A builder of small assembly and inspection machines needs a motorized linear positioning stage. It moves a fixture or camera through a short stroke in fine steps. The work reverses often, so the table must not lose motion when its direction changes. Fixtures are exchanged regularly.

The stage lies flat at the edge of a riser, in a clean, dry, guarded machine. It must survive its motor stalling at either end of the stroke. If the supply is cut, the table should stay where it is. A second stage may be stacked crosswise on the first, and a limit switch may be added later on one long side. The motor frame may also change later, and the guide and drive screw or belt should then stay as they are.

| Item | Target or limit |
|---|---|
| Yearly volume | 500 |
| Travel | 25 mm |
| Speed | 40 mm/s |
| Thrust without lost motion | 45 N |
| Short peak thrust, at full speed | 110 N |
| Payload, centred | 8 kg |
| Motion per full motor step | 8 µm at most |
| Table top above mounting face | 40 mm at most |
| Width, without cable | 90 mm at most |
| Length over the whole stroke, without cable | 210 mm at most |
| Reach below mounting face, beyond the riser | 10 mm at most |
| Mass | 1.2 kg at most |
| Mounting, below and on the table | four M4 on a 70 mm square; two 4 mm dowels at diagonal corners of a 35 x 70 mm rectangle |
| Further table threads | six M4, two rows 50 mm apart, 25 mm pitch |
| Motor face | NEMA 17: 22 mm pilot, M3 on a 31 mm square, 5 mm shaft |
| Supply | two-phase stepper driver, 24 V, up to 2 A a phase |
| Plug | round, M14 x 1, four pins |

**Design reasoning**

**Fine steps at 40 mm/s decide the drive**

A 0.9 degree stepper makes 400 full steps a turn. A belt would then need a pulley of only 3.2 mm circumference to stay within 8 µm, so it is out. A screw of 4 mm lead gives 10 µm and fails too. A lead of 1 mm needs 2,400 rpm, where a small stepper has little torque left. I take 2 mm: 5 µm a step and 1,200 rpm.

A ball screw turns more easily, but a light push would then move the table when the supply is cut. A greased sliding screw of 6.35 mm diameter resists more, and the table lies flat, so there is no brake.

**Where a 42 mm motor goes**

Beside the table, the motor makes the stage about 122 mm wide; under it, about 77 mm high. Both break the limits, so it stands in line with the screw.

If the motor were level with the underside, its axis would lie 21.15 mm up. The 27 mm high screw housing, a 0.5 mm gap and 5.5 mm of table would then bring the top to 40.65 mm. I lower the axis to 15.5 mm. The top comes to 35 mm, and the motor hangs 5.65 mm below the mounting face, in the free space beyond the riser.

The housing starts at the end of the 80 mm base, and the carriage passes over it. A housing clear of the carriage would still fit the length limit, but it would add about 13 mm of screw and motor overhang.

**A guide for a short stroke**

A sliding dovetail would stick and jump at 5 µm steps. Recirculating balls add a small ripple as they enter and leave the load. With only 25 mm to go, I buy two crossed roller ways, size 3 x 75, as one matched set.

Each cage moves half as far as the carriage. At the hard stops it has moved 6.5 mm, and its end is still 1.5 mm from the rail's end, so every roller stays loaded. A rack and pinion keeps each cage from creeping. Half of the ten rollers in a way carry downward load: 80 N / 2 / (5 x cos 45°) = 11 N each, before preload.

The inner rails stand against shoulders on the base. The outer rails hang under the carriage, the near one against a fixed wall. Three set screws push the far one inward to set the preload.

**No lost motion on reversal**

A single nut needs play to run. I use two phosphor bronze nuts and a spring that presses them onto opposite flanks. The flanged nut is screwed to a bracket under the carriage. The take-up nut floats on two dogs and follows the wear.

The spring has a rate of about 7.5 N/mm and is compressed 7 mm, which gives 53 N. The angle at which the threads start changes its length by up to 0.5 mm, so at this rate the lowest force is 49 N, still above 45 N. Beyond the spring's force, in one direction, 0.06 mm of play opens. I accept that at peak thrust, because a stiffer spring would take torque at all times.

The flanged nut has about 58 mm² of flank. Pressure is (45 + 53) / 58 = 1.7 MPa, at a sliding speed of 0.36 m/s.

**Torque, and what a stall does**

With a friction coefficient of 0.1, the screw takes about 0.62 N mm for each newton, and the spring adds about 32 N mm of drag.

- Rated: 45 x 0.62 + 32 = 60 N mm.
- Peak: 110 x 0.62 + 32 = 100 N mm.

The motor holds 0.31 N m. I expect about 0.1 N m from it at 1,200 rpm, which leaves nothing spare at peak.

A stall can push with 310 / 0.62 = 500 N. Two screws under the carriage then meet a hardened 3 mm pin, 0.5 mm past each end of the travel. The pin is loaded 4.5 mm above the base's flange: 500 x 4.5 / 2.65 mm³ = 850 MPa, which a soft pin would not stand.

**Holding the screw at one end**

The screw reaches 56 mm from its bearings and turns only 20 times a second, far below the frequency at which such a short steel bar whips. Its far end stays free, and the nut is tightened where the screw centres it.

A matched pair of 5 x 13 x 4 mm angular contact bearings takes thrust both ways. A lock nut clamps the inner rings through a sleeve, and a retainer clamps the outer ones. The preload is ground into the pair, so tightening does not set it.

A bought slit coupling joins the 4 mm screw tail to the motor's 5 mm shaft. Two 25 mm spigots and the 22 mm pilot centre the motor.

**A motor that may change**

One plate could join housing and motor with one register fewer. I split it into an adapter flange that stays on the housing and a plate that fits the motor. Another frame size needs another plate; for a smaller motor it must be thick enough to sink the screw heads, which would otherwise meet the flange. The coupling changes if the shaft differs.

**Metal and machining**

Base and carriage together hold about 120 cm³ of metal. In steel they would add some 0.6 kg and break the mass limit. They are aluminium 6061-T6, as are bracket, housing, flange and plate. At 500 a year I mill them from plate and bar: a casting or extrusion would still need its seats, bores and holes machined. They are black anodised, with the fits masked.

The screw is turned from stainless steel 303 and its journal ground. Nuts, retainer and sleeve are turned. The table threads carry stainless wire inserts, since fixtures are exchanged often.

**Cable**

The motor does not travel on its own stage, so the cable need not flex with the table. Four leads leave the motor's near side, join in a 3.4 mm jacket and end in the M14 x 1 plug.

**Assembly and service**

The inner rails are screwed from below and checked for parallel in the open. The carriage, with its rails and bracket, rolls on with the cages from the motor's end. One stop screw follows through a notch in the base, since it could not pass the pin. Preload is set at mid-travel, where three holes in the base reach the far rail's screws.

Screw, bearings, motor and nuts are built on the bench as one drive. It slides onto two dowels and is held by two M4 screws in the housing's ears. The nut's two screws go in through the open end of the base's channel. Undoing these four frees the whole drive.

The motor plate stands behind the ear screws, so they need a ball-ended driver held about 18 degrees off their axis.

**Check against the brief**

The model below still has the present motor; it can't be released until another is chosen.

- Volume: the processes suit 500 a year; not costed.
- Travel: met, 25 mm, with 26 mm between hard stops.
- Speed and peak thrust: not met together, as the present motor has no torque to spare for the drag of bearings and guides. Another 0.9 degree motor is needed, with more torque at 24 V and 1,200 rpm on up to 2 A a phase, and is to be tested at both together; if it holds more than 0.31 N m, pin, stop screws, guides and bearings must be worked out again for the higher stall force.
- Thrust without lost motion: to be tested. It is 49 N at the weakest setting, but a spring 10% too soft would give only 44 N. Each spring is therefore measured at 10 mm, its longest fitted length when new, and rejected below 47 N, which may raise its price; the 2 N above the target allow for 0.27 mm of wear, which lengthens the spring, and the test must show how many strokes that takes.
- Payload: met. With the table at one end of its travel, the worst roller carries about 20 N before preload. On its 1.4 mm of contact that is about 0.6 GPa; hardened rollers stand 4 GPa at rest, which leaves room for preload.
- Step: met, 5 µm of 8 µm.
- Table height: met, 35 mm of 40 mm. The motor's top stands 1.65 mm higher, so at the motor's end a flat fixture may reach only 79 mm from the table's centre.
- Width: met, 80 mm of 90 mm.
- Length: met, 189.5 mm of 210 mm over the stroke and 190 mm at the stops; the new motor may be up to 20 mm longer than the present one.
- Reach below: met, 5.65 mm of 10 mm.
- Mass: about 1.0 kg by estimate with the present motor; to be weighed with the new one, which may add about 0.2 kg within the 1.2 kg limit.
- Mounting, table threads, motor face and plug: met. Each pair of base screws is reached with the carriage at the other end.
- Crosswise stacking: the fit is met, by two extra dowel holes under the base. The upper stage uses up to 1.2 kg of the payload and its motor overhangs, so the lower guides must be worked out for it. Its cable moves with the lower table and must be a flexing grade, not specified yet.
- Supply: met by the present motor, 24 V and 1.7 A a phase; the new one must stay within 2 A.
- Limit switch: met, with M2.5 side holes and 10 mm of width left.
- Change of motor frame: met for frames up to 51 mm square. A NEMA 23 motor would hang about 13 mm below the mounting face, past the limit; the buyer has still to be asked whether one may come, and for 3 mm more reach.
- Position with supply cut: to be tested, as it rests on friction.
- Stall: to be tested. The pin stands 36.9 mm off the screw's axis, so 500 N also twists the guides with about 18 N m. The small bearings take the full 500 N. Before release, guides, bearings and the M2.5 stop screws must be worked out for this, and with the pin for the impact at full speed.

There are no wipers, and the gap between carriage and housing is open, so the machine's guard has to cover it.

design.py (build123d, millimetres) builds the pieces and their assembly, and ends with product, the parts list, where each made piece names the folder of its shop programs. Its other words: bodies: what moves as one, the first standing still; joins: how the copies of a body hold; joints: a tree, each at 0 in the pose drawn; stops: copies that meet at the end of a range; couples: gears, screws, belts and cables; springs: their two ends; cables: drawn only; order: each copy with the way it comes from, and how far; show: about six seconds of the product at work; stands: false if it is held, hung or bolted down; mounted: what a wall, door or bench holds; carries: the load of its use; yearly: how many are made in a year; spec: the ratings, loads, sizes and flows of such a product; lead: screwed in along its way; drives: what moves each axis; tools: tool points with their payload; tolerances: datums, sizes and fits that matter, by piece. Part 1 of 2:

FILE: design.py
"""Motorized linear stage: an 80 mm crossed roller slide of 25 mm travel, driven by a lead screw and a size 17 stepper."""

import math

from build123d import *


# ---------------------------------------------------------------- standard parts
PITCH = {2: 0.4, 2.5: 0.45, 3: 0.5, 4: 0.7}  # metric coarse threads
CLEAR = {2: 2.4, 2.5: 2.9, 3: 3.4, 4: 4.5}  # clearance holes
CAP_HEAD = {2: 3.8, 2.5: 4.5, 3: 5.5, 4: 7}  # ISO 4762
CAP_KEY = {2: 1.5, 2.5: 2, 3: 2.5, 4: 3}
HEAD_ROOM = {2: 4.2, 3: 6.35, 4: 7.938}  # counterbores
SUNK_HEAD, SUNK_UNDER = 6.72, 0.1  # ISO 10642 M3; its head lies so far under the face
LEAD_IN = 0.3  # chamfer of seats, spigots and shaft ends
REAM_STOCK, REAM_PAST = 0.2, 0.6  # the drill before a reamer is so much thinner, and goes so much deeper
SLIP = 0.03  # play of a spigot, off the shaft
REGISTER = 0.01  # the same, of the two that centre the motor on the screw
PRESS = 0.02  # a pressed pin's hole is reamed so much under its size
SET_TAP, SET_L = 3, 4  # ISO 4026
KNURLS, KNURL_DEPTH = 40, 0.12  # straight knurl on a cap screw's head

# ---------------------------------------------------------------- the slide
SIDE = 80
HEIGHT = 35
CORNER_R = 0.5
TRAVEL = 25
REACH = TRAVEL / 2 + 0.5  # from mid-travel to each hard stop
OFFSET = -10  # the carriage stands this far from mid-travel
AXIS_Z = 15.5  # lead screw and motor
MOUNT_M, MOUNT_SQUARE = 4, 70  # the same holes in base and carriage, so that stages stack
DOWEL_D, DOWEL_X = 4, 17.5
SWITCH_TAP, SWITCH_DEPTH, SWITCH_MOUTH = 2.5, 4, 3  # side holes for a limit switch and its flag

# crossed roller ways, size 3 x 75, bought as a matched set
WAY_Y, WAY_Z = 26, 22.5  # the line of the rollers
RAIL_L, RAIL_W, RAIL_H = 75, 8.3, 8
RAIL_BACK = 9  # from the line of the rollers to a rail's back
RAIL_CHAMFER = 0.6
RAIL_PITCH, RAIL_HOLE_Y = 25, 3.5
RAIL_TAP, RAIL_BORE_D, RAIL_BORE_H = 4, 6, 3.1  # a smaller screw passes through the thread
END_TAP, END_DEPTH = 3, 5
END_HEAD_D, END_HEAD_H, END_SHANK = 7, 2, 4
END_INSET = 0.4  # of the head from the rail's back, so that only the back meets its wall
ROLLER_D, ROLLER_L = 3, 2.8
ROLLER_FIRST, ROLLER_PITCH, ROLLERS_A_SIDE = 6, 5, 5
CAGE_L, CAGE_H, CAGE_T, CAGE_R = 59, 7.4, 1.1, 1
POCKET_PLAY = 0.1  # round each roller and the pinion's axle
MODULE, PINION_TEETH, BACKLASH = 0.3, 16, 0.04  # pinion and racks against cage creep
PINION_R = MODULE * PINION_TEETH / 2
PINION_T, AXLE_D, AXLE_L = 0.6, 1, 2.2
HOLDER_L, HOLDER_W, WINDOW_W, WINDOW_H = 7.5, 2.6, 6, 0.8  # the pinion's holder in the cage
RACK_L, RACK_T, RACK_H, RACK_TEETH = 74, 0.7, 1, 77  # clear of the end screws
RACK_BACK = PINION_R - MODULE + RACK_H  # from the line of the rollers
ROOT_W = 0.8  # groove in the root of the vee
RAIL_XS = (-RAIL_PITCH, 0, RAIL_PITCH)
INNER_Y = WAY_Y - RAIL_BACK + RAIL_HOLE_Y  # screws of the inner rails
OUTER_Y = WAY_Y + RAIL_BACK - RAIL_HOLE_Y  # screws of the outer rails

# base
FLANGE_T = 10
SEAT_Y, SEAT_Z = 25, WAY_Z - RAIL_H / 2
SHOULDER_Y, SHOULDER_Z = WAY_Y - RAIL_BACK, 21.5
CHANNEL_Y = 14.5
FLOOR_T = 7.5
MOUNT_BORE_H = 4.4
INNER_BORE_H = 7  # the inner rails are screwed from below
KEY_HOLE_D = 4  # reaches the far rail's screws when the preload is set
CROSS_DEPTH = 3.5  # dowel holes for a stage that is stacked crosswise
NOTCH_W = 5.6  # lets a stop screw through once the carriage is on
BASE_SWITCH_XS, BASE_SWITCH_Z = (-3.5, 13.5), 5.3
STOP_PIN_Y, STOP_PIN_D, STOP_PIN_L, STOP_PIN_TOP = 36.9, 3, 14, 15.5  # hardened

# carriage
CARRIAGE_H = 19
RELIEF_W, RELIEF_H = 37, 0.2
ROOF_T, ROOF_Y = 5.5, 17.5  # passes over the housing
RAIL_GAP = 0.5  # over the inner rails
HANG_T = HEIGHT - WAY_Z - RAIL_H / 2  # thickness at the outer rails' seats
PRELOAD_GAP = 0.3  # behind the far rail
OUTER_TAP = 3  # holds the outer rails
INSERT_ROW = 25
INSERT_D, INSERT_L, INSERT_SUNK = 4.9, 3.3, 0.6  # DIN 8140 M4 x 4, as fitted: it ends three pitches short of the tap's tip
INSERT_DRILL, INSERT_DEPTH, INSERT_MOUTH = 4.2, 6, 5.8
DOWEL_DEPTH = 6
BRACKET_TAP, BRACKET_X, BRACKET_SCREW_Y, BRACKET_BORE_H = 3, 7, 5, 3.4
BRACKET_SEAT_L, BRACKET_SEAT_H, BRACKET_SEAT_R = 31, 0.6, 3.3  # a pocket in the roof squares the bracket
FLAG_XS, FLAG_DOWN = (7.3, 18.3), 4.5
STOP_TAP, STOP_Y, STOP_DEPTH = 2.5, 37.6, 6
STOP_X = REACH + math.sqrt(((STOP_PIN_D + CAP_HEAD[STOP_TAP]) / 2) ** 2 - (STOP_Y - STOP_PIN_Y) ** 2)
TABLE_LABEL = (7, 28.5, 1.5)
TABLE_LABEL_AT = (35.7, 0.5)
LABEL_T = 0.1

# ---------------------------------------------------------------- the drive
# lead screw 6.35 x 2, stub trapezoidal, right hand
LEAD, THREAD_D, ROOT_D, FLANK = 2, 6.35, 4.85, 15
GROOVE_TIP = 0.8  # width of the groove at its root
SCREW_REACH = 56  # from the bearing shoulder to the free end
COLLAR_D, COLLAR_L, COLLAR_AF, RUNOUT_L = 7, 2, 6, 3.5  # its flats hold the screw while the lock nut is tightened
# Two angular contact bearings, matched back to back: their preload is ground in, and is reached when the rings are clamped solid.
BEARING_D, BEARING_OD, BEARING_W = 5, 13, 4  # 719/5 on a journal js5
SLEEVE_L = 3.5
BALL_D, BALL_CIRCLE, BALLS, RING_LAND, RING_EDGE = 2, 9, 9, 1.3, 0.15
LOCK_PITCH, LOCK_AF, LOCK_H = 0.5, 8, 2.7  # ISO 4035, tightened to 1 N m
STACK_L = 2 * BEARING_W
JOURNAL_L, RELIEF_D, RELIEF_L, LOCK_END = 10.3, 4.2, 0.9, 15
UNDERCUT_D = 4.8  # at the shoulder of the ground journal
TAIL_D, TAIL_END, CENTRE_D = 4, 24, 2.5

# Backlash-free nut: two greased bronze nuts, which a spring presses apart onto opposite flanks with more than the rated thrust.
# The flanged one is fast to the bracket; the take-up nut floats on two dogs and follows the wear.
NUT_D, NUT_AF, NUT_T = 22, 15, 4  # the flange
NUT_TAIL_D, NUT_TAIL_L = 10, 8
NUT_TAP, NUT_SCREW_Y = 2.5, 8.5
NUT_FLOAT = 0.3  # each way in the bracket, so that the nut centres on the screw before it is tightened
NUT_MINOR, NUT_MAJOR, NUT_PLAY, FILM = 5.2, 6.7, 0.06, 0.005  # play along the screw, and grease on the flank that bears
NUT_TIP = LEAD - GROOVE_TIP - (NUT_MAJOR - ROOT_D) * math.tan(math.radians(FLANK)) + NUT_PLAY
DOG_W, DOG_L, DOG_BORE, DOG_SLOT = 3.1, 2.5, 6.8, 3.2
TAKE_UP_D, TAKE_UP_GAP, TAKE_UP_RIM_D, TAKE_UP_RIM_L = 10.2, 1, 14.5, 1.5
SPRING_WIRE, SPRING_D, SPRING_COILS, SPRING_FREE, SPRING_L = 1.4, 13.4, 3, 16.5, 9.5  # 53 N as fitted
BRACKET_T, BRACKET_W, BRACKET_LOW, BRACKET_R, BRACKET_DEPTH = 8, 24, 7.5, 3, 7.5
LEDGE_L = 2  # clocks the nut by a flat of its flange
BRACKET_UP = HEIGHT - ROOF_T + BRACKET_SEAT_H - AXIS_Z

# housing
HOUSING_L, HOUSING_W, HOUSING_H = 48.5, 34, 27
EAR_L, EAR_Y, EAR_H = 8.2, 27.5, 7
EAR_TAP, EAR_SCREW_Y, EAR_SCREW_Z, EAR_DEPTH = 4, 22.5, 5.5, 9
PIN_D, PIN_SLIP_D, PIN_L, PIN_Y, PIN_Z = 2.5, 2.52, 8, 17.5, 6.3  # dowels between base and housing
LONG_TAP, LONG_SQUARE = 2.5, 23  # NEMA 11 screw pattern
GROOVE_W, GROOVE_L = 6.35, 22
SLOT_XS, SLOT_Y, SLOT_L, SLOT_W = (25.3, 40.3), 6, 7.5, 5.6
KEY_PORT_D, KEY_PORT_Z = 3.8, 6.5
CLIP_XS, CLIP_Z, CLIP_DEPTH = (23.3, 33.3), -8.7, 2.5
RETAINER_D, RETAINER_T, RECESS_L = 24, 3.5, 4.4
RETAINER_GAP = 0.6  # under its flange, so that its nose clamps the outer rings of the narrowest pair too
RETAINER_BORE, RETAINER_PLAY = 10.5, 0.4
RETAINER_TAP, RETAINER_CIRCLE, RETAINER_BORE_H, RETAINER_DEPTH = 2, 18, 2.2, 5.2
BEARING_X = 6  # from the housing's front to the first bearing
THROAT_D, THROAT_L, CHAMBER_D = 11, 4, 21
SPIGOT_D, SPIGOT_L = 25, 1.5

# slit clamp coupling 19 x 23, bores 4 and 5
COUPLING_D, COUPLING_L, HUB_L, COUPLING_SLIT = 19, 23, 7.5, 0.6
CLAMP_TAP, CLAMP_SEAT = 2.5, 2

# adapter flange and motor plate
ADAPTER_T, ADAPTER_W, ADAPTER_H, ADAPTER_R = 4, 45, 28, 3
ADAPTER_CUT = 10  # lower corners
ADAPTER_TAP, ADAPTER_SCREW_Y = 3, 19
PLATE_T, PLATE_NEAR, PLATE_FAR, PLATE_R = 4.5, 29.5, 32.5, 2.5
CRADLE_TOP, CRADLE_Y = -3, 25
CRADLE_LOW, CRADLE_R = -17.5, 6
LUG_L, LUG_W = 9.5, 10.5
LUG_H = 16

# stepper, NEMA 17
MOTOR_S, MOTOR_L = 42.3, 40
MOTOR_TAP, MOTOR_SQUARE, MOTOR_TAP_DEPTH = 3, 31, 4.5
PILOT_D, PILOT_L, SHAFT_D, SHAFT_L, SHAFT_FLAT, FLAT_L = 22, 2, 5, 24, 0.5, 15
FRONT_CAP, REAR_CAP, CAP_LAP, CAP_CORNER_D, STATOR_CORNER_D = 8.3, 9.2, 2, 53.6, 50.8
STATOR_BORE, YOKE_D, POLE_W, SHOE_T, SHOE_W = 26, 37, 4, 1.2, 8.6
COIL_W, COIL_IN, COIL_OUT, COIL_END = 9.6, 14.6, 17.4, 3
MOTOR_BEARING_D, MOTOR_BEARING_W, CAP_WALL, TIE_BORE_H = 16, 5, 2, 3.2
WAVE_H, WAVE_T, WAVE_BORE = 0.8, 0.2, 12  # wave washer as fitted, 1.6 high when free
AIR_GAP, ROTOR_L, MAGNET_D, MAGNET_L, ROTOR_COLLAR_D = 0.15, 20.5, 22.5, 2, 7
GROMMET, GROMMET_NECK, GROMMET_HOLE, GROMMET_OUT, GROMMET_IN, GROMMET_X = 7.4, 5.4, 4.2, 1, 2.5, 35
SEAM_W, SEAM_Y = 0.5, 7.7  # the line where the laminations are keyed together
LAMINATION, LAMINATION_EDGE = 0.5, 0.06  # their edges show at the stator's corners
MOTOR_LABEL = (7.5, 31, 2)
MOTOR_LABEL_AT = (35.1, 0)

# cable and connector
CABLE_D, LEAD_D = 3.4, 1.1
NOSE_D, NOSE_ROOT, NOSE_L, NOSE_PITCH = 14, 12.9, 7, 1  # M14 x 1
BARREL_D, BARREL_END, SHELL_D, SHELL_END = 16, 16.5, 14.6, 28.2
WAIST_D, WAIST_END, CLAMP_D, CLAMP_END, CLAMP_SCREW = 13, 30, 15, 35.3, 5
SOCKET_D, INSULATOR, INSULATOR_RIB, CONTACT_D, CONTACT_CIRCLE = 11.4, (7, 14), 0.6, 1, 5.6
SADDLE_GAP, SADDLE_SEAT = 0.6, 3
SADDLE_TAP, SADDLE_SCREW_L = 2, 8.5
PAN_D, PAN_H = 3.6, 1.6
BOOT_D, BOOT_L, BOOT_IN = 4.8, 15.5, 6
MARKER_D, MARKER_L = 4.1, 25
CONNECTOR_AT, CONNECTOR_TURN = (-42.5, -78.5, BARREL_D / 2), -42
MARKER_AT, MARKER_TURN = (2.5, -117.2, 7), 6

# places along the drive
HOUSING_X = SIDE / 2
SHOULDER_X = HOUSING_X + BEARING_X
ADAPTER_X = HOUSING_X + HOUSING_L
MOTOR_X = ADAPTER_X + ADAPTER_T + PLATE_T
COUPLING_X = HOUSING_X + sum(SLOT_XS) / 2
NUT_X = OFFSET + BRACKET_X + BRACKET_T / 2

UP = (Align.CENTER, Align.CENTER, Align.MIN)


# ---------------------------------------------------------------- features that pieces share
def square(side):
    return [(a * side / 2, b * side / 2) for a, b in ((-1, -1), (1, -1), (1, 1), (-1, 1))]


def drilled_depth(depth, pitch):
    """A tapping hole goes on under its thread."""
    return depth + 1.6 * pitch


def tapped(d, depth, pitch=None):
    """What a blind tapped hole takes away, from z = 0 down."""
    pitch = pitch or PITCH[d]
    with BuildPart(mode=Mode.PRIVATE) as hole:
        with BuildSketch():
            Circle(d / 2)
        extrude(amount=-depth)
        with BuildSketch():
            Circle((d - pitch) / 2)
        extrude(amount=-drilled_depth(depth, pitch))
    return hole.part


def reamed(d, depth):
    """What a blind reamed hole takes away: its drill goes a little deeper."""
    with BuildPart(mode=Mode.PRIVATE) as hole:
        with BuildSketch():
            Circle(d / 2)
        extrude(amount=-depth)
        with BuildSketch():
            Circle(round(d - REAM_STOCK, 1) / 2)
        extrude(amount=-depth - REAM_PAST)
    return hole.part


def turned(outline):
    """A solid of revolution about z, from its outline as (diameter, z)."""
    with BuildPart(mode=Mode.PRIVATE) as body:
        with BuildSketch(Plane.XZ):
            Polygon(*[(d / 2, z) for d, z in outline], align=None)
        revolve(axis=Axis.Z)
    return body.part


def ring_outline(bore, d, length, edge):
    return [(bore, edge), (bore + 2 * edge, 0), (d - 2 * edge, 0), (d, edge), (d, length - edge), (d - 2 * edge, length), (bore + 2 * edge, length), (bore, length - edge)]


def thread_turn(d_tip, d_open, tip):
    """One turn of a trapezoidal groove that is tip wide at d_tip and opens toward d_open; it starts on +x at z = 0."""
    wide = tip / 2 + abs(d_open - d_tip) / 2 * math.tan(math.radians(FLANK))
    corners = [(d_tip / 2, 0, -tip / 2), (d_open / 2, 0, -wide), (d_open / 2, 0, wide), (d_tip / 2, 0, tip / 2)]
    return Solid.sweep(Face(Wire.make_polygon(corners)), Wire([Edge.make_helix(LEAD, LEAD, d_tip / 2)]), is_frenet=True)


def facing(origin, outward):
    """The place of a feature or screw on a face that looks that way."""
    return Plane(origin, z_dir=outward).location


# ---------------------------------------------------------------- base and carriage
MOUNT_HOLES = square(MOUNT_SQUARE)
INNER_HOLES = [(x, s * INNER_Y) for s in (-1, 1) for x in RAIL_XS[::-s]]
OUTER_HOLES = [(x, s * OUTER_Y) for s in (-1, 1) for x in RAIL_XS[::-s]]
KEY_HOLES = [(x, OUTER_Y) for x in RAIL_XS]
DOWELS = [(s * DOWEL_X, s * MOUNT_SQUARE / 2) for s in (-1, 1)]  # in carriage and base alike
CROSS_DOWELS = [(y, -x) for x, y in DOWELS]  # the same, a quarter turn on
INSERT_HOLES = MOUNT_HOLES + [(x, s * INSERT_ROW) for s in (1, -1) for x in RAIL_XS[::s]]
BRACKET_HOLES = [(BRACKET_X, s * BRACKET_SCREW_Y) for s in (-1, 1)]
STOP_HOLES = [(s * STOP_X, STOP_Y) for s in (-1, 1)]
NOTCH_X = OFFSET - STOP_X
EAR_HOLES = [(s * EAR_SCREW_Y, EAR_SCREW_Z) for s in (-1, 1)]
PIN_HOLES = [(s * PIN_Y, PIN_Z) for s in (-1, 1)]
PIN_DEPTH = PIN_L / 2 + 0.5


def make_base():
    """Origin: middle of the underside."""
    half = [(CHANNEL_Y, FLOOR_T), (CHANNEL_Y, SHOULDER_Z), (SHOULDER_Y, SHOULDER_Z), (SHOULDER_Y, SEAT_Z), (SEAT_Y, SEAT_Z), (SEAT_Y, FLANGE_T), (SIDE / 2, FLANGE_T), (SIDE / 2, 0)]
    with BuildPart() as base:
        with BuildSketch(Plane.YZ):
            Polygon(*half[::-1], *[(-y, z) for y, z in half], align=None)
        extrude(amount=SIDE / 2, both=True)
        fillet([e for e in base.edges().filter_by(Axis.Z) if abs(e.center().Y) > SEAT_Y + 1], CORNER_R)
        with Locations(*[(x, y, FLANGE_T) for x, y in MOUNT_HOLES]):
            CounterBoreHole(CLEAR[MOUNT_M] / 2, HEAD_ROOM[MOUNT_M] / 2, MOUNT_BORE_H)
        with Locations(*[facing((x, y, 0), (0, 0, -1)) for x, y in INNER_HOLES]):
            CounterBoreHole(CLEAR[RAIL_TAP] / 2, HEAD_ROOM[RAIL_TAP] / 2, INNER_BORE_H)
        for places, d in ((DOWELS, DOWEL_D), (KEY_HOLES, KEY_HOLE_D), ([(0, STOP_PIN_Y)], STOP_PIN_D - PRESS)):
            with Locations(*places):
                Hole(d / 2)
        with Locations(*[facing((x, y, 0), (0, 0, -1)) for x, y in CROSS_DOWELS]):
            add(reamed(DOWEL_D, CROSS_DEPTH), mode=Mode.SUBTRACT)
        with BuildSketch():
            with Locations((NOTCH_X, STOP_Y + NOTCH_W / 2)):
                SlotCenterToCenter(NOTCH_W, NOTCH_W, rotation=90)
        extrude(amount=FLANGE_T, mode=Mode.SUBTRACT)
        with Locations(*[facing((SIDE / 2, y, z), (1, 0, 0)) for y, z in PIN_HOLES]):
            add(reamed(PIN_D - PRESS, PIN_DEPTH), mode=Mode.SUBTRACT)
        with Locations(*[facing((SIDE / 2, y, z), (1, 0, 0)) for y, z in EAR_HOLES]):
            add(tapped(EAR_TAP, EAR_DEPTH), mode=Mode.SUBTRACT)
        with Locations(*[facing((x, -SIDE / 2, BASE_SWITCH_Z), (0, -1, 0)) for x in BASE_SWITCH_XS]):
            add(tapped(SWITCH_TAP, SWITCH_DEPTH), mode=Mode.SUBTRACT)
            CounterSinkHole(SWITCH_TAP / 2, SWITCH_MOUTH / 2, SWITCH_DEPTH, 90)
    return base.part


WALL_NEAR, WALL_FAR = WAY_Y + RAIL_BACK, WAY_Y + RAIL_BACK + PRELOAD_GAP


def make_carriage():
    """Origin: middle of the top face."""
    steps = [(ROOF_Y, -ROOF_T), (ROOF_Y, RAIL_GAP - HANG_T), (WAY_Y, RAIL_GAP - HANG_T), (WAY_Y, -HANG_T)]
    with BuildPart() as carriage:
        with BuildSketch():
            RectangleRounded(SIDE, SIDE, CORNER_R)
        extrude(amount=-CARRIAGE_H)
        with BuildSketch(Plane.YZ):
            Polygon(*steps[::-1], *[(-y, z) for y, z in steps], (-WALL_NEAR, -HANG_T), (-WALL_NEAR, -CARRIAGE_H), (WALL_FAR, -CARRIAGE_H), (WALL_FAR, -HANG_T), align=None)
            Rectangle(RELIEF_W, 2 * RELIEF_H)
        extrude(amount=SIDE / 2, both=True, mode=Mode.SUBTRACT)
        with BuildSketch(Plane.XY.offset(-ROOF_T)):
            with Locations((BRACKET_X + LEDGE_L / 2, 0)):
                RectangleRounded(BRACKET_T + LEDGE_L + SLIP, BRACKET_SEAT_L, BRACKET_SEAT_R)
        extrude(amount=BRACKET_SEAT_H, mode=Mode.SUBTRACT)
        with Locations(*INSERT_HOLES):
            add(tapped(INSERT_D, INSERT_DEPTH, PITCH[MOUNT_M]), mode=Mode.SUBTRACT)
            CounterSinkHole(INSERT_DRILL / 2, INSERT_MOUTH / 2, INSERT_DEPTH, 90)
        with Locations(*OUTER_HOLES):
            Hole(OUTER_TAP / 2)
        with Locations(*DOWELS):
            add(reamed(DOWEL_D, DOWEL_DEPTH), mode=Mode.SUBTRACT)
        with Locations(*BRACKET_HOLES):
            CounterBoreHole(CLEAR[BRACKET_TAP] / 2, HEAD_ROOM[BRACKET_TAP] / 2, BRACKET_BORE_H)
        with Locations(*[facing((x, SIDE / 2, WAY_Z - HEIGHT), (0, 1, 0)) for x in RAIL_XS]):  # preload screws
            Hole(SET_TAP / 2, SIDE / 2 - WALL_NEAR)
        with Locations(*[facing((x, y, -CARRIAGE_H), (0, 0, -1)) for x, y in STOP_HOLES]):
            add(tapped(STOP_TAP, STOP_DEPTH), mode=Mode.SUBTRACT)
        with Locations(*[facing((x, -SIDE / 2, -FLAG_DOWN), (0, -1, 0)) for x in FLAG_XS]):
            add(tapped(SWITCH_TAP, SWITCH_DEPTH), mode=Mode.SUBTRACT)
            CounterSinkHole(SWITCH_TAP / 2, SWITCH_MOUTH / 2, SWITCH_DEPTH, 90)
    return carriage.part


# ---------------------------------------------------------------- crossed roller ways
END_Y = END_HEAD_D / 2 + END_INSET - RAIL_BACK
ROLLER_XS = [s * (ROLLER_FIRST + k * ROLLER_PITCH) for s in (-1, 1) for k in range(ROLLERS_A_SIDE)[::s]]
ROLLER_PLACES = [Location((x, 0, 0), (45 * (-1) ** k, 0, 0)) for k, x in enumerate(ROLLER_XS)]


def make_rail():
    """Origin: on the line of the rollers, at mid-length; the vee opens toward +y."""
    with BuildPart() as rail:
        with BuildSketch(Plane.YZ) as section:
            with Locations((RAIL_W / 2 - RAIL_BACK, 0)):
                Rectangle(RAIL_W, RAIL_H)
            chamfer(section.vertices(), RAIL_CHAMFER)
            Rectangle(ROLLER_D, ROLLER_D, rotation=45, mode=Mode.SUBTRACT)
            Rectangle(2 * RACK_BACK, ROOT_W, mode=Mode.SUBTRACT)
        extrude(amount=RAIL_L / 2, both=True)
        with Locations(*[(x, RAIL_HOLE_Y - RAIL_BACK, RAIL_H / 2) for x in RAIL_XS]):
            CounterBoreHole(RAIL_TAP / 2, RAIL_BORE_D / 2, RAIL_BORE_H)
        with Locations(*[facing((s * RAIL_L / 2, END_Y, 0), (s, 0, 0)) for s in (-1, 1)]):
            add(tapped(END_TAP, END_DEPTH), mode=Mode.SUBTRACT)
    return rail.part


def make_cage():
    """Origin: on the line of the rollers. Each pocket closes over its roller's top and bottom edge, and the holder over the pinion's axle, so that all are captive."""
    with BuildPart() as cage:
        with BuildSketch(Plane.XZ):
            RectangleRounded(CAGE_L, CAGE_H, CAGE_R)
        extrude(amount=CAGE_T / 2, both=True)
        Box(HOLDER_L, HOLDER_W, HOLDER_W, rotation=(45, 0, 0))
        with Locations(*ROLLER_PLACES):
            Cylinder((ROLLER_D + POCKET_PLAY) / 2, ROLLER_L + POCKET_PLAY, mode=Mode.SUBTRACT)
        Box(WINDOW_W, WINDOW_W, WINDOW_H, mode=Mode.SUBTRACT)
        Cylinder((AXLE_D + POCKET_PLAY) / 2, AXLE_L + POCKET_PLAY, mode=Mode.SUBTRACT)
    return cage.part


PRESSURE = math.radians(20)
TOOTH_PITCH = math.pi * MODULE


def make_rack():
    """Origin: on the pitch line, in the middle gap; the teeth point to +y."""
    gap = TOOTH_PITCH / 4 + BACKLASH / 2
    with BuildPart() as rack:
        with BuildSketch():
            with Locations((0, MODULE - RACK_H / 2)):
                Rectangle(RACK_L, RACK_H)
            with GridLocations(TOOTH_PITCH, 0, RACK_TEETH, 1):
                Polygon(*[(s * (gap + y * math.tan(PRESSURE)), y) for s in (1, -1) for y in (-1.25 * MODULE, MODULE)[::s]], align=None, mode=Mode.SUBTRACT)
        extrude(amount=RACK_T / 2, both=True)
    return rack.part


def make_pinion():
    """Involute teeth on a disc between two stub axles; a tooth points along +x."""
    base_r, tip_r, root_r = PINION_R * math.cos(PRESSURE), PINION_R + MODULE, PINION_R - 1.25 * MODULE

    def flank(r, side, tooth):
        roll = math.acos(base_r / max(r, base_r))
        half = (TOOTH_PITCH / 2 - BACKLASH) / (2 * PINION_R) + math.tan(PRESSURE) - PRESSURE - math.tan(roll) + roll
        angle = 2 * math.pi * tooth / PINION_TEETH + side * half
        return r * math.cos(angle), r * math.sin(angle)

    with BuildPart() as pinion:
        with BuildSketch():
            with BuildLine():
                for k in range(PINION_TEETH):
                    for side in (-1, 1):
                        Line(flank(root_r, side, k), flank(base_r, side, k))
                        ThreePointArc(*[flank(r, side, k) for r in (base_r, PINION_R, tip_r)])
                    RadiusArc(flank(tip_r, -1, k), flank(tip_r, 1, k), -tip_r)
                    RadiusArc(flank(root_r, 1, k), flank(root_r, -1, k + 1), -root_r)
            make_face()
        extrude(amount=PINION_T / 2, both=True)
        Cylinder(AXLE_D / 2, AXLE_L)
    return pinion.part


def make_roller():
    with BuildPart() as roller:
        Cylinder(ROLLER_D / 2, ROLLER_L)
        chamfer(roller.edges().filter_by(GeomType.CIRCLE), 0.15)
    return roller.part


def make_end_screw():
    with BuildPart() as screw:
        Cylinder(END_HEAD_D / 2, END_HEAD_H, align=UP)
        fillet(screw.edges().group_by(Axis.Z)[-1], 0.6)
        with BuildSketch():
            Circle(END_TAP / 2)
        extrude(amount=-END_SHANK)
        with BuildSketch(Plane.XY.offset(END_HEAD_H)):
            RegularPolygon(1, 6, major_radius=False)
        extrude(amount=-1.5, mode=Mode.SUBTRACT)
    return screw.part


# ---------------------------------------------------------------- lead screw, nut and bearings
SCREW_OUTLINE = [  # (diameter, z), from the free end to the coupling
    (ROOT_D - 0.2, -SCREW_REACH), (THREAD_D, (THREAD_D - ROOT_D + 0.2) / 2 - SCREW_REACH), (THREAD_D, -COLLAR_L - RUNOUT_L),
    (ROOT_D - 0.1, -COLLAR_L - RUNOUT_L), (ROOT_D - 0.1, -COLLAR_L), (COLLAR_D, -COLLAR_L), (COLLAR_D, 0),
    (UNDERCUT_D, 0), (UNDERCUT_D, RELIEF_L), (BEARING_D, RELIEF_L),
    (BEARING_D, JOURNAL_L), (RELIEF_D, JOURNAL_L), (RELIEF_D, JOURNAL_L + RELIEF_L), (BEARING_D, JOURNAL_L + RELIEF_L),
    (BEARING_D, LOCK_END - (BEARING_D - TAIL_D) / 2), (TAIL_D, LOCK_END), (TAIL_D, TAIL_END - LEAD_IN), (TAIL_D - 2 * LEAD_IN, TAIL_END)]
CENTRE_DEPTH = CENTRE_D / 2 / math.tan(math.radians(30))


def make_lead_screw():
    """Along z; origin at the shoulder that the bearings stand against. A groove crosses +x at every whole lead from there."""
    with BuildPart() as screw:
        add(turned([(0, CENTRE_DEPTH - SCREW_REACH), (CENTRE_D, -SCREW_REACH), *SCREW_OUTLINE, (0, TAIL_END)]))
        groove = thread_turn(ROOT_D, THREAD_D + 0.2, GROOVE_TIP)
        for z in range(-SCREW_REACH - LEAD, -COLLAR_L - LEAD, LEAD):
            add(Pos(0, 0, z) * groove, mode=Mode.SUBTRACT)
        with BuildSketch():
            with GridLocations(0, COLLAR_AF + COLLAR_D, 1, 2):
                Rectangle(COLLAR_D, COLLAR_D)
        extrude(amount=-COLLAR_L, mode=Mode.SUBTRACT)
    return screw.part


NUT_HOLES = [(s * NUT_SCREW_Y, 0) for s in (-1, 1)]
NUT_OUTLINE = [  # (diameter, z), from the tail's end to the spring's seat
    (NUT_TAIL_D - 4 * LEAD_IN, -NUT_TAIL_L), (NUT_TAIL_D, 2 * LEAD_IN - NUT_TAIL_L), (NUT_TAIL_D, 0), (NUT_D - 2 * LEAD_IN, 0), (NUT_D, LEAD_IN), (NUT_D, NUT_T)]
TAKE_UP_Z, TAKE_UP_SEAT = NUT_T + TAKE_UP_GAP, SPRING_L - TAKE_UP_GAP
TAKE_UP_L = TAKE_UP_SEAT + TAKE_UP_RIM_L
TAKE_UP_OUTLINE = [  # (diameter, z), from the dogs' tips to the rim
    (TAKE_UP_D - 2 * LEAD_IN, -DOG_L), (TAKE_UP_D, LEAD_IN - DOG_L), (TAKE_UP_D, TAKE_UP_SEAT), (TAKE_UP_RIM_D, TAKE_UP_SEAT), (TAKE_UP_RIM_D, TAKE_UP_L)]
# where the groove of each nut crosses +x
NUT_PHASE = (SHOULDER_X - NUT_X + LEAD / 2 - NUT_PLAY / 2 + FILM) % LEAD
TAKE_UP_PHASE = (SHOULDER_X - NUT_X - TAKE_UP_Z + LEAD / 2 + NUT_PLAY / 2 - FILM) % LEAD


def nut_grooves(phase, start, end):
    """The turns of a nut's thread from z = start to end."""
    groove = thread_turn(NUT_MAJOR, NUT_MINOR - 0.2, NUT_TIP)
    return [Pos(0, 0, phase + k * LEAD) * groove for k in range(math.floor((start - phase) / LEAD - 0.5), math.ceil((end - phase) / LEAD + 0.5))]


def make_nut():
    """Along z; origin in the flange's face that lies against the bracket."""
    with BuildPart() as nut:
        add(turned([*NUT_OUTLINE, (NUT_MINOR, NUT_T), (NUT_MINOR, -NUT_TAIL_L)]))
        for groove in nut_grooves(NUT_PHASE, -NUT_TAIL_L, NUT_T):
            add(groove, mode=Mode.SUBTRACT)
        with BuildSketch():
            with GridLocations(0, NUT_AF + NUT_D, 1, 2):
                Rectangle(NUT_D, NUT_D)
            with Locations(*NUT_HOLES):
                Circle(NUT_TAP / 2)
        extrude(amount=NUT_T, mode=Mode.SUBTRACT)
        with BuildSketch(Plane.XY.offset(NUT_T)):  # slot for the dogs
            Rectangle(DOG_SLOT, NUT_D)
        extrude(amount=-DOG_L, mode=Mode.SUBTRACT)
    return nut.part


def make_take_up_nut():
    """Along z; origin at the root of its dogs."""
    with BuildPart() as nut:
        add(turned([*TAKE_UP_OUTLINE, (NUT_MINOR, TAKE_UP_L), (NUT_MINOR, 0), (DOG_BORE, 0), (DOG_BORE, -DOG_L)]))
        for groove in nut_grooves(TAKE_UP_PHASE, 0, TAKE_UP_L):
            add(groove, mode=Mode.SUBTRACT)
        with BuildSketch():
            with GridLocations(DOG_W + TAKE_UP_D, 0, 2, 1):
                Rectangle(TAKE_UP_D, TAKE_UP_D)
        extrude(amount=-DOG_L, mode=Mode.SUBTRACT)
    return nut.part


def make_nut_spring():
    """A compression spring, drawn as a tube of its fitted length."""
    return make_ring(SPRING_D - 2 * SPRING_WIRE, SPRING_D, SPRING_L)


LEDGE_Z = NUT_AF / 2 + NUT_FLOAT
BRACKET_BORE, BRACKET_CLEAR = NUT_TAIL_D + 2 * NUT_FLOAT, NUT_TAP + 2 * NUT_FLOAT


def make_nut_bracket():
    """Origin: on the screw's axis, under the two screws of the carriage."""
    seat = Plane.YZ.offset(BRACKET_T / 2)
    with BuildPart() as bracket:
        with BuildSketch(seat) as outline:
            with Locations((0, (BRACKET_UP - BRACKET_LOW) / 2)):
                Rectangle(BRACKET_W, BRACKET_UP + BRACKET_LOW)
            fillet(outline.vertices().group_by(Axis.Y)[0], BRACKET_R)
        extrude(amount=-BRACKET_T)
        with BuildSketch(seat):
            with Locations((0, (BRACKET_UP + LEDGE_Z) / 2)):
                Rectangle(BRACKET_W, BRACKET_UP - LEDGE_Z)
        extrude(amount=LEDGE_L)
        across = bracket.edges().filter_by(Axis.Y)
        chamfer({*across.group_by(Axis.X)[-1], *across.group_by(Axis.Z)[-1]}, LEAD_IN)
        with Locations(seat):
            CounterSinkHole(BRACKET_BORE / 2, BRACKET_BORE / 2 + LEAD_IN, BRACKET_T, 90)
            with Locations(*NUT_HOLES):
                Hole(BRACKET_CLEAR / 2)
        with Locations(*[(0, y, BRACKET_UP) for _, y in BRACKET_HOLES]):
            add(tapped(BRACKET_TAP, BRACKET_DEPTH), mode=Mode.SUBTRACT)
    return bracket.part


RETAINER_X = RECESS_L - RETAINER_GAP
RETAINER_NOSE = BEARING_X - RETAINER_X
RETAINER_HOLES = square(RETAINER_CIRCLE / math.sqrt(2))
RETAINER_OUTLINE = [  # (diameter, z), from the nose that bears on the outer ring to the front
    (BEARING_OD - SLIP - 2 * LEAD_IN, RETAINER_NOSE), (BEARING_OD - SLIP, RETAINER_NOSE - LEAD_IN), (BEARING_OD - SLIP, 0),
    (RETAINER_D - RETAINER_PLAY - 2 * LEAD_IN, 0), (RETAINER_D - RETAINER_PLAY, -LEAD_IN), (RETAINER_D - RETAINER_PLAY, -RETAINER_T)]


def make_retainer():
    """Along z; origin on the back of its flange."""
    with BuildPart() as retainer:
        add(turned([(RETAINER_BORE, -RETAINER_T), (RETAINER_BORE, RETAINER_NOSE), *RETAINER_OUTLINE]))
        with Locations(*[facing((x, y, -RETAINER_T), (0, 0, -1)) for x, y in RETAINER_HOLES]):
            CounterBoreHole(CLEAR[RETAINER_TAP] / 2, HEAD_ROOM[RETAINER_TAP] / 2, RETAINER_BORE_H, RETAINER_T)
    return retainer.part


SLEEVE = (BEARING_D + 0.1, COLLAR_D, SLEEVE_L)


def make_ring(bore, d, length):
    with BuildPart() as ring:
        Cylinder(d / 2, length, align=UP)
        Hole(bore / 2)
    return ring.part


def make_bearing_sleeve():
    return make_ring(*SLEEVE)


def make_bearing_inner():
    """The inner ring. Its balls are drawn fast to it, without their cage"""
    with BuildPart() as ring:
        add(turned(ring_outline(BEARING_D, BALL_CIRCLE - RING_LAND, BEARING_W, RING_EDGE)))
        with Locations((0, 0, BEARING_W / 2)):
            with PolarLocations(BALL_CIRCLE / 2, BALLS):
                Sphere(BALL_D / 2, rotation=(0, 90, 0))
    return ring.part


def make_bearing_outer():
    with BuildPart() as ring:
        add(turned(ring_outline(BALL_CIRCLE + RING_LAND, BEARING_OD, BEARING_W, RING_EDGE)))
        with Locations((0, 0, BEARING_W / 2)):
            Torus(BALL_CIRCLE / 2, BALL_D / 2 + 0.03, mode=Mode.SUBTRACT)
    return ring.part


def make_lock_nut():
    with BuildPart() as nut:
        with BuildSketch():
            RegularPolygon(LOCK_AF / 2, 6, major_radius=False)
        extrude(amount=LOCK_H)
        add(turned([(BEARING_D, 0), (LOCK_AF, 0), (LOCK_AF + 1.4, 0.5), (LOCK_AF + 1.4, LOCK_H - 0.5), (LOCK_AF, LOCK_H), (BEARING_D, LOCK_H)]), mode=Mode.INTERSECT)
    return nut.part


CLAMP_SCREWS = [(x - sum(SLOT_XS) / 2, s * SLOT_Y) for x, s in zip(SLOT_XS, (-1, 1))]  # a quarter turn on, the motor's one faces the key port


def make_coupling():
    """Along x, about its middle: two slit hubs with a flexing length of crossed slits between them."""
    flex = COUPLING_L / 2 - HUB_L
    with BuildPart() as coupling:
        Cylinder(COUPLING_D / 2, COUPLING_L, rotation=(0, 90, 0))
        chamfer(coupling.edges().filter_by(GeomType.CIRCLE), LEAD_IN)
        Cylinder(SHAFT_D / 2 + 1, 2 * flex, rotation=(0, 90, 0), mode=Mode.SUBTRACT)
        for (x, y), end, bore in zip(CLAMP_SCREWS, (-1, 1), (TAIL_D, SHAFT_D)):
            with Locations(facing((end * COUPLING_L / 2, 0, 0), (end, 0, 0))):
                CounterSinkHole(bore / 2, bore / 2 + LEAD_IN, HUB_L, 90)
            with Locations((end * (flex + HUB_L / 2), math.copysign(COUPLING_D / 2, y), 0)):
                Box(HUB_L, COUPLING_D, COUPLING_SLIT, mode=Mode.SUBTRACT)
            with Locations((end * flex, math.copysign(COUPLING_D / 2, y), 0)):
                Box(COUPLING_SLIT, COUPLING_D, COUPLING_D, mode=Mode.SUBTRACT)
            with Locations((x, y, COUPLING_D / 2)):
                CounterBoreHole(CLEAR[CLAMP_TAP] / 2, CAP_HEAD[CLAMP_TAP] / 2 + 0.15, COUPLING_D / 2 - CLAMP_SEAT, COUPLING_D / 2)
                Hole(CLAMP_TAP / 2)
        for k in range(4):
            with Locations(Location(((k - 1.5) * flex / 2.5, 0, 0), (90 * (k + 1), 0, 0))):
                with GridLocations(0, COUPLING_D + 2, 1, 2):
                    Box(COUPLING_SLIT, COUPLING_D, COUPLING_D, mode=Mode.SUBTRACT)
    return coupling.part


# ---------------------------------------------------------------- housing, adapter flange and motor plate
LONG_HOLES = square(LONG_SQUARE)
MOTOR_HOLES = square(MOTOR_SQUARE)
SLOTS = [(x, s * SLOT_Y) for x in SLOT_XS for s in (-1, 1)]
THROAT_X = BEARING_X + STACK_L


def make_housing():
    """Origin: on the screw's axis, in the face that lies against the base."""
    spigot = SPIGOT_D - REGISTER
    bores = [(0, 0), (RETAINER_D, 0), (RETAINER_D, RECESS_L), (BEARING_OD + 2 * LEAD_IN, RECESS_L), (BEARING_OD, RECESS_L + LEAD_IN), (BEARING_OD, THROAT_X),
             (THROAT_D, THROAT_X), (THROAT_D, THROAT_X + THROAT_L), (CHAMBER_D, THROAT_X + THROAT_L), (CHAMBER_D, HOUSING_L + SPIGOT_L), (0, HOUSING_L + SPIGOT_L)]
    with BuildPart() as housing:
        with BuildSketch(Plane.YZ):
            Rectangle(HOUSING_W, HOUSING_H)
        extrude(amount=HOUSING_L)
        with BuildSketch(Plane.YZ):
            with Locations((0, (EAR_H - HOUSING_H) / 2)):
                Rectangle(2 * EAR_Y, EAR_H)
        extrude(amount=EAR_L)
        with BuildSketch(Plane.YZ.offset(HOUSING_L)):
            Circle(spigot / 2)
        extrude(amount=SPIGOT_L)
        chamfer(housing.edges().group_by(Axis.X)[-1], LEAD_IN)
        with Locations(Plane.YZ):
            add(turned(bores), mode=Mode.SUBTRACT)
        with BuildSketch(Plane.YZ):  # grooves for the heads of the long screws
            with Locations(*[(y, z + math.copysign(GROOVE_W / 2, z)) for y, z in LONG_HOLES]):
                SlotCenterToCenter(GROOVE_W, GROOVE_W, rotation=90)
        extrude(amount=GROOVE_L, mode=Mode.SUBTRACT)
        with BuildSketch(Plane.XY):  # slots over the coupling's clamp screws
            with Locations(*SLOTS):
                SlotOverall(SLOT_L, SLOT_W)
        extrude(amount=HOUSING_H / 2, mode=Mode.SUBTRACT)
        with Locations(*[facing((0, y, z), (-1, 0, 0)) for y, z in LONG_HOLES]):
            Hole(CLEAR[LONG_TAP] / 2)
        with Locations(*[facing((0, y, z - AXIS_Z), (-1, 0, 0)) for y, z in EAR_HOLES]):
            Hole(CLEAR[EAR_TAP] / 2, EAR_L)
        with Locations(*[facing((0, y, z - AXIS_Z), (-1, 0, 0)) for y, z in PIN_HOLES]):
            add(reamed(PIN_SLIP_D, PIN_DEPTH), mode=Mode.SUBTRACT)
        with Locations(*[facing((RECESS_L, y, z), (-1, 0, 0)) for y, z in RETAINER_HOLES]):
            add(tapped(RETAINER_TAP, RETAINER_DEPTH), mode=Mode.SUBTRACT)
        with Locations(facing((SLOT_XS[1], -HOUSING_W / 2, KEY_PORT_Z), (0, -1, 0))):
            Hole(KEY_PORT_D / 2, HOUSING_W / 2)
        with Locations(*[facing((x, -HOUSING_W / 2, CLIP_Z), (0, -1, 0)) for x in CLIP_XS]):
            add(tapped(SWITCH_TAP, CLIP_DEPTH), mode=Mode.SUBTRACT)
    return housing.part


ADAPTER_HOLES = [(s * ADAPTER_SCREW_Y, 0) for s in (-1, 1)]


def adapter_outline():
    """Corners as (y, z, radius), anticlockwise."""
    y, z = ADAPTER_W / 2, ADAPTER_H / 2
    half = [(y - ADAPTER_CUT, -z, 1), (y, ADAPTER_CUT - z, ADAPTER_R), (y, z, ADAPTER_R)]
    return half + [(-y, z, r) for y, z, r in half[::-1]]


def rounded_polygon(corners):
    """A face from corners (x, y, radius)."""
    with BuildSketch(mode=Mode.PRIVATE) as face:
        Polygon(*[c[:2] for c in corners], align=None)
        for x, y, r in corners:
            if r:
                fillet(face.vertices().sort_by_distance((x, y, 0))[0], r)
    return face.sketch


def make_adapter_flange():
    """Origin: on the axis, in the face that lies against the housing."""
    with BuildPart() as flange:
        with BuildSketch(Plane.YZ):
            add(rounded_polygon(adapter_outline()))
            Circle(SPIGOT_D / 2, mode=Mode.SUBTRACT)
            with Locations(*MOTOR_HOLES[2:]):  # room for the heads of the upper motor screws
                Circle(HEAD_ROOM[MOTOR_TAP] / 2, mode=Mode.SUBTRACT)
            with Locations(*LONG_HOLES):
                Circle(LONG_TAP / 2, mode=Mode.SUBTRACT)
            with Locations(*ADAPTER_HOLES):
                Circle(ADAPTER_TAP / 2, mode=Mode.SUBTRACT)
        extrude(amount=ADAPTER_T)
    return flange.part


def plate_outline():
    z = MOTOR_S / 2
    return [(-PLATE_NEAR, -z, PLATE_R), (PLATE_FAR, -z, PLATE_R), (PLATE_FAR, z, PLATE_R), (-PLATE_NEAR, z, PLATE_R)]


def cradle_edge():
    """The upper edge of the plate's thick part, which cradles the adapter flange, from the near side to the far one."""
    half = [(CRADLE_Y - CRADLE_TOP + CRADLE_LOW, CRADLE_LOW, CRADLE_R), (CRADLE_Y, CRADLE_TOP, PLATE_R)]
    return [(-PLATE_NEAR, CRADLE_TOP, 0), *[(-y, z, r) for y, z, r in half[::-1]], *half, (PLATE_FAR, CRADLE_TOP, 0)]


def lug_outline():
    y, z = PLATE_FAR - LUG_W, MOTOR_S / 2
    return [(y, z - LUG_H, PLATE_R), (PLATE_FAR, z - LUG_H, 0), (PLATE_FAR, z, PLATE_R), (y, z, PLATE_R)]


def make_motor_plate():
    """Origin: on the axis, in the face that the motor lies against (NEMA 17: pilot 22 h8 in H7, M3 on a 31 square)."""
    front = Plane.YZ.offset(-PLATE_T)
    with BuildPart() as plate:
        with BuildSketch(Plane.YZ):
            add(rounded_polygon(plate_outline()))
        extrude(amount=-PLATE_T)
        with BuildSketch(front):
            add(rounded_polygon([*plate_outline()[:2], *cradle_edge()[::-1]]))
            with Locations(*MOTOR_HOLES):
                Circle(HEAD_ROOM[MOTOR_TAP] / 2, mode=Mode.SUBTRACT)
        extrude(amount=-ADAPTER_T)
        with BuildSketch(front):
            Circle((SPIGOT_D - REGISTER) / 2)
        extrude(amount=-SPIGOT_L)
        chamfer(plate.edges(Select.LAST).group_by(Axis.X)[0], LEAD_IN)
        with BuildSketch(Plane.YZ):
            add(rounded_polygon(lug_outline()))
        extrude(amount=LUG_L)
        with Locations(Plane.YZ):
            CounterSinkHole(PILOT_D / 2, PILOT_D / 2 + LEAD_IN, None, 90)
            with Locations(*MOTOR_HOLES):
                Hole(CLEAR[MOTOR_TAP] / 2)
            with Locations(*ADAPTER_HOLES):
                CounterSinkHole(CLEAR[ADAPTER_TAP] / 2, SUNK_HEAD / 2 + SUNK_UNDER, PLATE_T, 90)
    return plate.part


# ---------------------------------------------------------------- stepper: along x, origin in the middle of its front face
STATOR_END = MOTOR_L - REAR_CAP
MOTOR_BEARING_XS = (CAP_WALL, MOTOR_L - CAP_WALL - WAVE_H - MOTOR_BEARING_W)


def motor_section(corner_d):
    with BuildSketch(mode=Mode.PRIVATE) as section:
        Rectangle(MOTOR_S, MOTOR_S)
        Circle(corner_d / 2, mode=Mode.INTERSECT)
    return section.sketch


def motor_cap(face_x, length, way):
    """An end cap from its outer face: hollow for the coils, with a bearing boss, and corners that lap over the stator."""
    face = Plane.YZ.offset(face_x)
    with BuildPart(mode=Mode.PRIVATE) as cap:
        with BuildSketch(face):
            add(motor_section(CAP_CORNER_D))
        extrude(amount=way * (length + CAP_LAP))
        chamfer(cap.edges().group_by(Axis.X)[0 if way > 0 else -1], 0.5)
        with BuildSketch(face.offset(way * length)):
            Circle(STATOR_CORNER_D / 2)
        extrude(amount=way * CAP_LAP, mode=Mode.SUBTRACT)
        with BuildSketch(face.offset(way * CAP_WALL)):
            Circle(YOKE_D / 2)
            Circle(MOTOR_BEARING_D / 2 + CAP_WALL, mode=Mode.SUBTRACT)
            Circle(MOTOR_BEARING_D / 2)
        extrude(amount=way * length, mode=Mode.SUBTRACT)
        with BuildSketch(face):
            with Locations(*MOTOR_HOLES):
                Circle(MOTOR_TAP / 2)
        extrude(amount=way * length, mode=Mode.SUBTRACT)
    return cap.part

def make_motor_front_cap():
    with BuildPart() as cap:
        add(motor_cap(0, FRONT_CAP, 1))
        with BuildSketch(Plane.YZ):
            Circle(PILOT_D / 2)
        extrude(amount=-PILOT_L)
        chamfer(cap.edges().group_by(Axis.X)[0], LEAD_IN)
        with Locations(Plane.YZ):
            Hole(SHAFT_D / 2 + 0.5)
    return cap.part


def make_motor_rear_cap():
    with BuildPart() as cap:
        add(motor_cap(MOTOR_L, REAR_CAP, -1))
        with Locations(Plane.YZ.offset(MOTOR_L)):
            Hole(SHAFT_D / 2 + 1.5)
            with Locations(*MOTOR_HOLES):
                Hole(CAP_HEAD[MOTOR_TAP] / 2 + 0.2, TIE_BORE_H)
        with Locations((GROMMET_X, -MOTOR_S / 2, 0)):
            Box(GROMMET_NECK, 8, GROMMET_NECK, mode=Mode.SUBTRACT)
    return cap.part


def make_motor_stator():
    with BuildPart() as stator:
        with BuildSketch(Plane.YZ.offset(FRONT_CAP)):
            add(motor_section(STATOR_CORNER_D))
            Circle(YOKE_D / 2, mode=Mode.SUBTRACT)
            with PolarLocations((YOKE_D + STATOR_BORE) / 4, 8):
                Rectangle((YOKE_D - STATOR_BORE) / 2 + 1, POLE_W)
            with PolarLocations(STATOR_BORE / 2, 8):
                Rectangle(2 * SHOE_T, SHOE_W)
            Circle(STATOR_BORE / 2, mode=Mode.SUBTRACT)
            with Locations(*MOTOR_HOLES):
                Circle(MOTOR_TAP / 2 + 0.1, mode=Mode.SUBTRACT)
            with Locations((-MOTOR_S / 2, -SEAM_Y), (MOTOR_S / 2, SEAM_Y)):
                Rectangle(SEAM_W, SEAM_W, mode=Mode.SUBTRACT)
        extrude(amount=STATOR_END - FRONT_CAP)
        with BuildSketch(Plane.XY):
            with Locations(((FRONT_CAP + STATOR_END) / 2, STATOR_CORNER_D / 2)):
                with GridLocations(LAMINATION, 0, int((STATOR_END - FRONT_CAP - 2 * CAP_LAP) / LAMINATION) - 1, 1):
                    RegularPolygon(LAMINATION_EDGE, 4)
        revolve(axis=Axis.X, mode=Mode.SUBTRACT)
    return stator.part


def make_motor_coil():
    """The winding of the pole that stands on +z."""
    length = STATOR_END - FRONT_CAP
    with BuildPart() as coil:
        with BuildSketch(Plane.XY.offset(COIL_IN)):
            with Locations((FRONT_CAP + length / 2, 0)):
                RectangleRounded(length + 2 * COIL_END, COIL_W, COIL_END)
                Rectangle(length, POLE_W, mode=Mode.SUBTRACT)
        extrude(amount=COIL_OUT - COIL_IN)
    return coil.part


def make_motor_rotor():
    """Shaft, two pole cups and the magnet between them; the cups' fine teeth are left off"""
    middle, collar_from = Plane.YZ.offset((FRONT_CAP + STATOR_END) / 2), MOTOR_BEARING_XS[0] + MOTOR_BEARING_W + SLIP
    with BuildPart() as rotor:
        with BuildSketch(Plane.YZ.offset(-SHAFT_L)):
            Circle(SHAFT_D / 2)
        extrude(amount=SHAFT_L + MOTOR_L - CAP_WALL / 2)
        chamfer(rotor.edges().filter_by(GeomType.CIRCLE), LEAD_IN)
        with BuildSketch(Plane.YZ.offset(collar_from)):
            Circle(ROTOR_COLLAR_D / 2)
        extrude(amount=MOTOR_BEARING_XS[1] - SLIP - collar_from)
        with BuildSketch(middle):
            Circle(STATOR_BORE / 2 - AIR_GAP)
        extrude(amount=ROTOR_L / 2, both=True)
        with BuildSketch(middle):
            Circle(STATOR_BORE / 2)
            Circle(MAGNET_D / 2, mode=Mode.SUBTRACT)
        extrude(amount=MAGNET_L / 2, both=True, mode=Mode.SUBTRACT)
        with Locations((FLAT_L / 2 - SHAFT_L, -SHAFT_D / 2, 0)):
            Box(FLAT_L, 2 * SHAFT_FLAT, SHAFT_D, mode=Mode.SUBTRACT)
    return rotor.part


def make_motor_bearing():
    """A 625 with its two shields."""
    land = (MOTOR_BEARING_D - SHAFT_D) / 8
    with BuildPart() as bearing:
        add(turned(ring_outline(SHAFT_D + SLIP, MOTOR_BEARING_D, MOTOR_BEARING_W, RING_EDGE)))
        with BuildSketch(Plane.XY, Plane.XY.offset(MOTOR_BEARING_W)):
            Circle(MOTOR_BEARING_D / 2 - land)
            Circle(SHAFT_D / 2 + land, mode=Mode.SUBTRACT)
        extrude(amount=LEAD_IN, both=True, mode=Mode.SUBTRACT)
    return bearing.part


def make_motor_wave_washer():
    """From z = 0 up; it presses on the rear bearing's outer ring."""
    waves = [(k * MOTOR_BEARING_D / 4, abs(k) % 2 * (WAVE_H - WAVE_T)) for k in range(-2, 3)]
    with BuildPart() as washer:
        with BuildSketch(Plane.XZ):
            with BuildLine():
                under, over = (Spline(*[(x, z + lift) for x, z in waves], tangents=[(1, 0)] * len(waves)) for lift in (0, WAVE_T))
                for end in (0, 1):
                    Line(under @ end, over @ end)
            make_face()
        extrude(amount=MOTOR_BEARING_D / 2, both=True)
        add(make_ring(WAVE_BORE, MOTOR_BEARING_D - LEAD_IN, WAVE_H), mode=Mode.INTERSECT)
    return washer.part


def make_motor_grommet():
    with BuildPart() as grommet:
        with BuildSketch(Plane.XZ):
            RectangleRounded(GROMMET, GROMMET, 0.6)
        extrude(amount=GROMMET_OUT)
        with BuildSketch(Plane.XZ):
            Rectangle(GROMMET_NECK, GROMMET_NECK)
        extrude(amount=-GROMMET_IN)
        with BuildSketch(Plane.XZ):
            RectangleRounded(GROMMET_HOLE, GROMMET_HOLE, 0.5)
        extrude(amount=GROMMET_IN, both=True, mode=Mode.SUBTRACT)
    return grommet.part


# ---------------------------------------------------------------- connector: along z from its nose
CONTACTS = square(CONTACT_CIRCLE / math.sqrt(2))
CLAMP_Z = (WAIST_END + CLAMP_END) / 2


def make_connector_body():
    """The thread of its nose is drawn as rings"""
    crests = [(NOSE_D if k % 2 else NOSE_ROOT, k * NOSE_PITCH / 2) for k in range(int(2 * NOSE_L / NOSE_PITCH))]
    with BuildPart() as body:
        add(turned([(SOCKET_D, 0), *crests, (NOSE_ROOT, NOSE_L), (BARREL_D - 1, NOSE_L), (BARREL_D, NOSE_L + 0.5), (BARREL_D, NOSE_L + 1.4), (BARREL_D - 0.4, NOSE_L + 1.6),
                    (BARREL_D, NOSE_L + 1.8), (BARREL_D, BARREL_END - 0.4), (SHELL_D, BARREL_END), (SOCKET_D, BARREL_END)]))
        add(make_connector_insulator(), mode=Mode.SUBTRACT)
        with Locations((0, -SOCKET_D / 2, 0)):  # keyway
            Box(1.6, 3, 2, mode=Mode.SUBTRACT)
            Box(1.6, 1, INSULATOR[0], align=UP, mode=Mode.SUBTRACT)
    return body.part


def clamp_collar():
    """The rounded collar that the shell and its saddle form together, with the seats of its two screws."""
    with BuildPart(mode=Mode.PRIVATE) as collar:
        with Locations((0, 0, WAIST_END)):
            Cylinder(CLAMP_D / 2, CLAMP_END - WAIST_END, align=UP)
        fillet(collar.edges().group_by(Axis.Z)[-1], 2)
        fillet(collar.edges().group_by(Axis.Z)[0], 0.7)
        with Locations((0, 0, CLAMP_END)):
            Hole(BOOT_D / 2)
        with Locations(*[facing((s * CLAMP_SCREW, CLAMP_D / 2, CLAMP_Z), (0, 1, 0)) for s in (-1, 1)]):
            CounterBoreHole(SADDLE_TAP / 2, PAN_D / 2 + 0.2, CLAMP_D / 2 - SADDLE_SEAT, CLAMP_D)
    return collar.part


def make_connector_shell():
    with BuildPart() as shell:
        add(clamp_collar())
        split(bisect_by=Plane.XZ.offset(SADDLE_GAP / 2), keep=Keep.TOP)
        add(turned([(SOCKET_D, BARREL_END), (SHELL_D, BARREL_END), (SHELL_D, SHELL_END - 0.5), (SHELL_D - 1, SHELL_END), (WAIST_D, SHELL_END), (WAIST_D, WAIST_END),
                    (BOOT_D, WAIST_END), (BOOT_D, SHELL_END), (SOCKET_D, SHELL_END - 2)]))
    return shell.part


def make_connector_saddle():
    with BuildPart() as saddle:
        add(clamp_collar())
        split(bisect_by=Plane.XZ.offset(-SADDLE_GAP / 2), keep=Keep.BOTTOM)
    return saddle.part


def make_connector_screw():
    with BuildPart() as screw:
        Cylinder(PAN_D / 2, PAN_H, align=UP)
        fillet(screw.edges().group_by(Axis.Z)[-1], 1)
        with BuildSketch():
            Circle(SADDLE_TAP / 2)
        extrude(amount=-SADDLE_SCREW_L)
        with BuildSketch(Plane.XY.offset(PAN_H)):
            with PolarLocations(0, 2, angular_range=180):
                Rectangle(2.2, 0.5)
        extrude(amount=-0.9, mode=Mode.SUBTRACT)
    return screw.part


def make_connector_insulator():
    with BuildPart() as insulator:
        with BuildSketch(Plane.XY.offset(INSULATOR[0])):
            Circle(SOCKET_D / 2)
            with Locations(*CONTACTS):
                Circle(CONTACT_D / 2, mode=Mode.SUBTRACT)
        extrude(amount=INSULATOR[1] - INSULATOR[0])
        with BuildSketch(Plane.XY.offset(INSULATOR[1])):
            Circle(SOCKET_D / 2 + INSULATOR_RIB)
            Circle(SOCKET_D / 2, mode=Mode.SUBTRACT)
        extrude(amount=-3 * INSULATOR_RIB)
    return insulator.part


CONTACT_TIP, CONTACT_END = 1.5, INSULATOR[1] + 3


def make_connector_pin():
    with BuildPart() as pin:
        with BuildSketch(Plane.XY.offset(CONTACT_TIP)):
            Circle(CONTACT_D / 2)
        extrude(amount=CONTACT_END - CONTACT_TIP)
        chamfer(pin.edges().group_by(Axis.Z)[0], 0.25)
    return pin.part


# ---------------------------------------------------------------- screws, pins, inserts and labels
def make_cap_screw(d, length):
    with BuildPart() as screw:
        Cylinder(CAP_HEAD[d] / 2, d, align=UP)
        chamfer(screw.edges().group_by(Axis.Z)[-1], 0.1 * d)
        with BuildSketch():
            Circle(d / 2)
        extrude(amount=-length)
        chamfer(screw.edges().group_by(Axis.Z)[0], 0.12 * d)
        with BuildSketch(Plane.XY.offset(d)):
            RegularPolygon(CAP_KEY[d] / 2, 6, major_radius=False)
        extrude(amount=-0.55 * d, mode=Mode.SUBTRACT)
    return screw.part
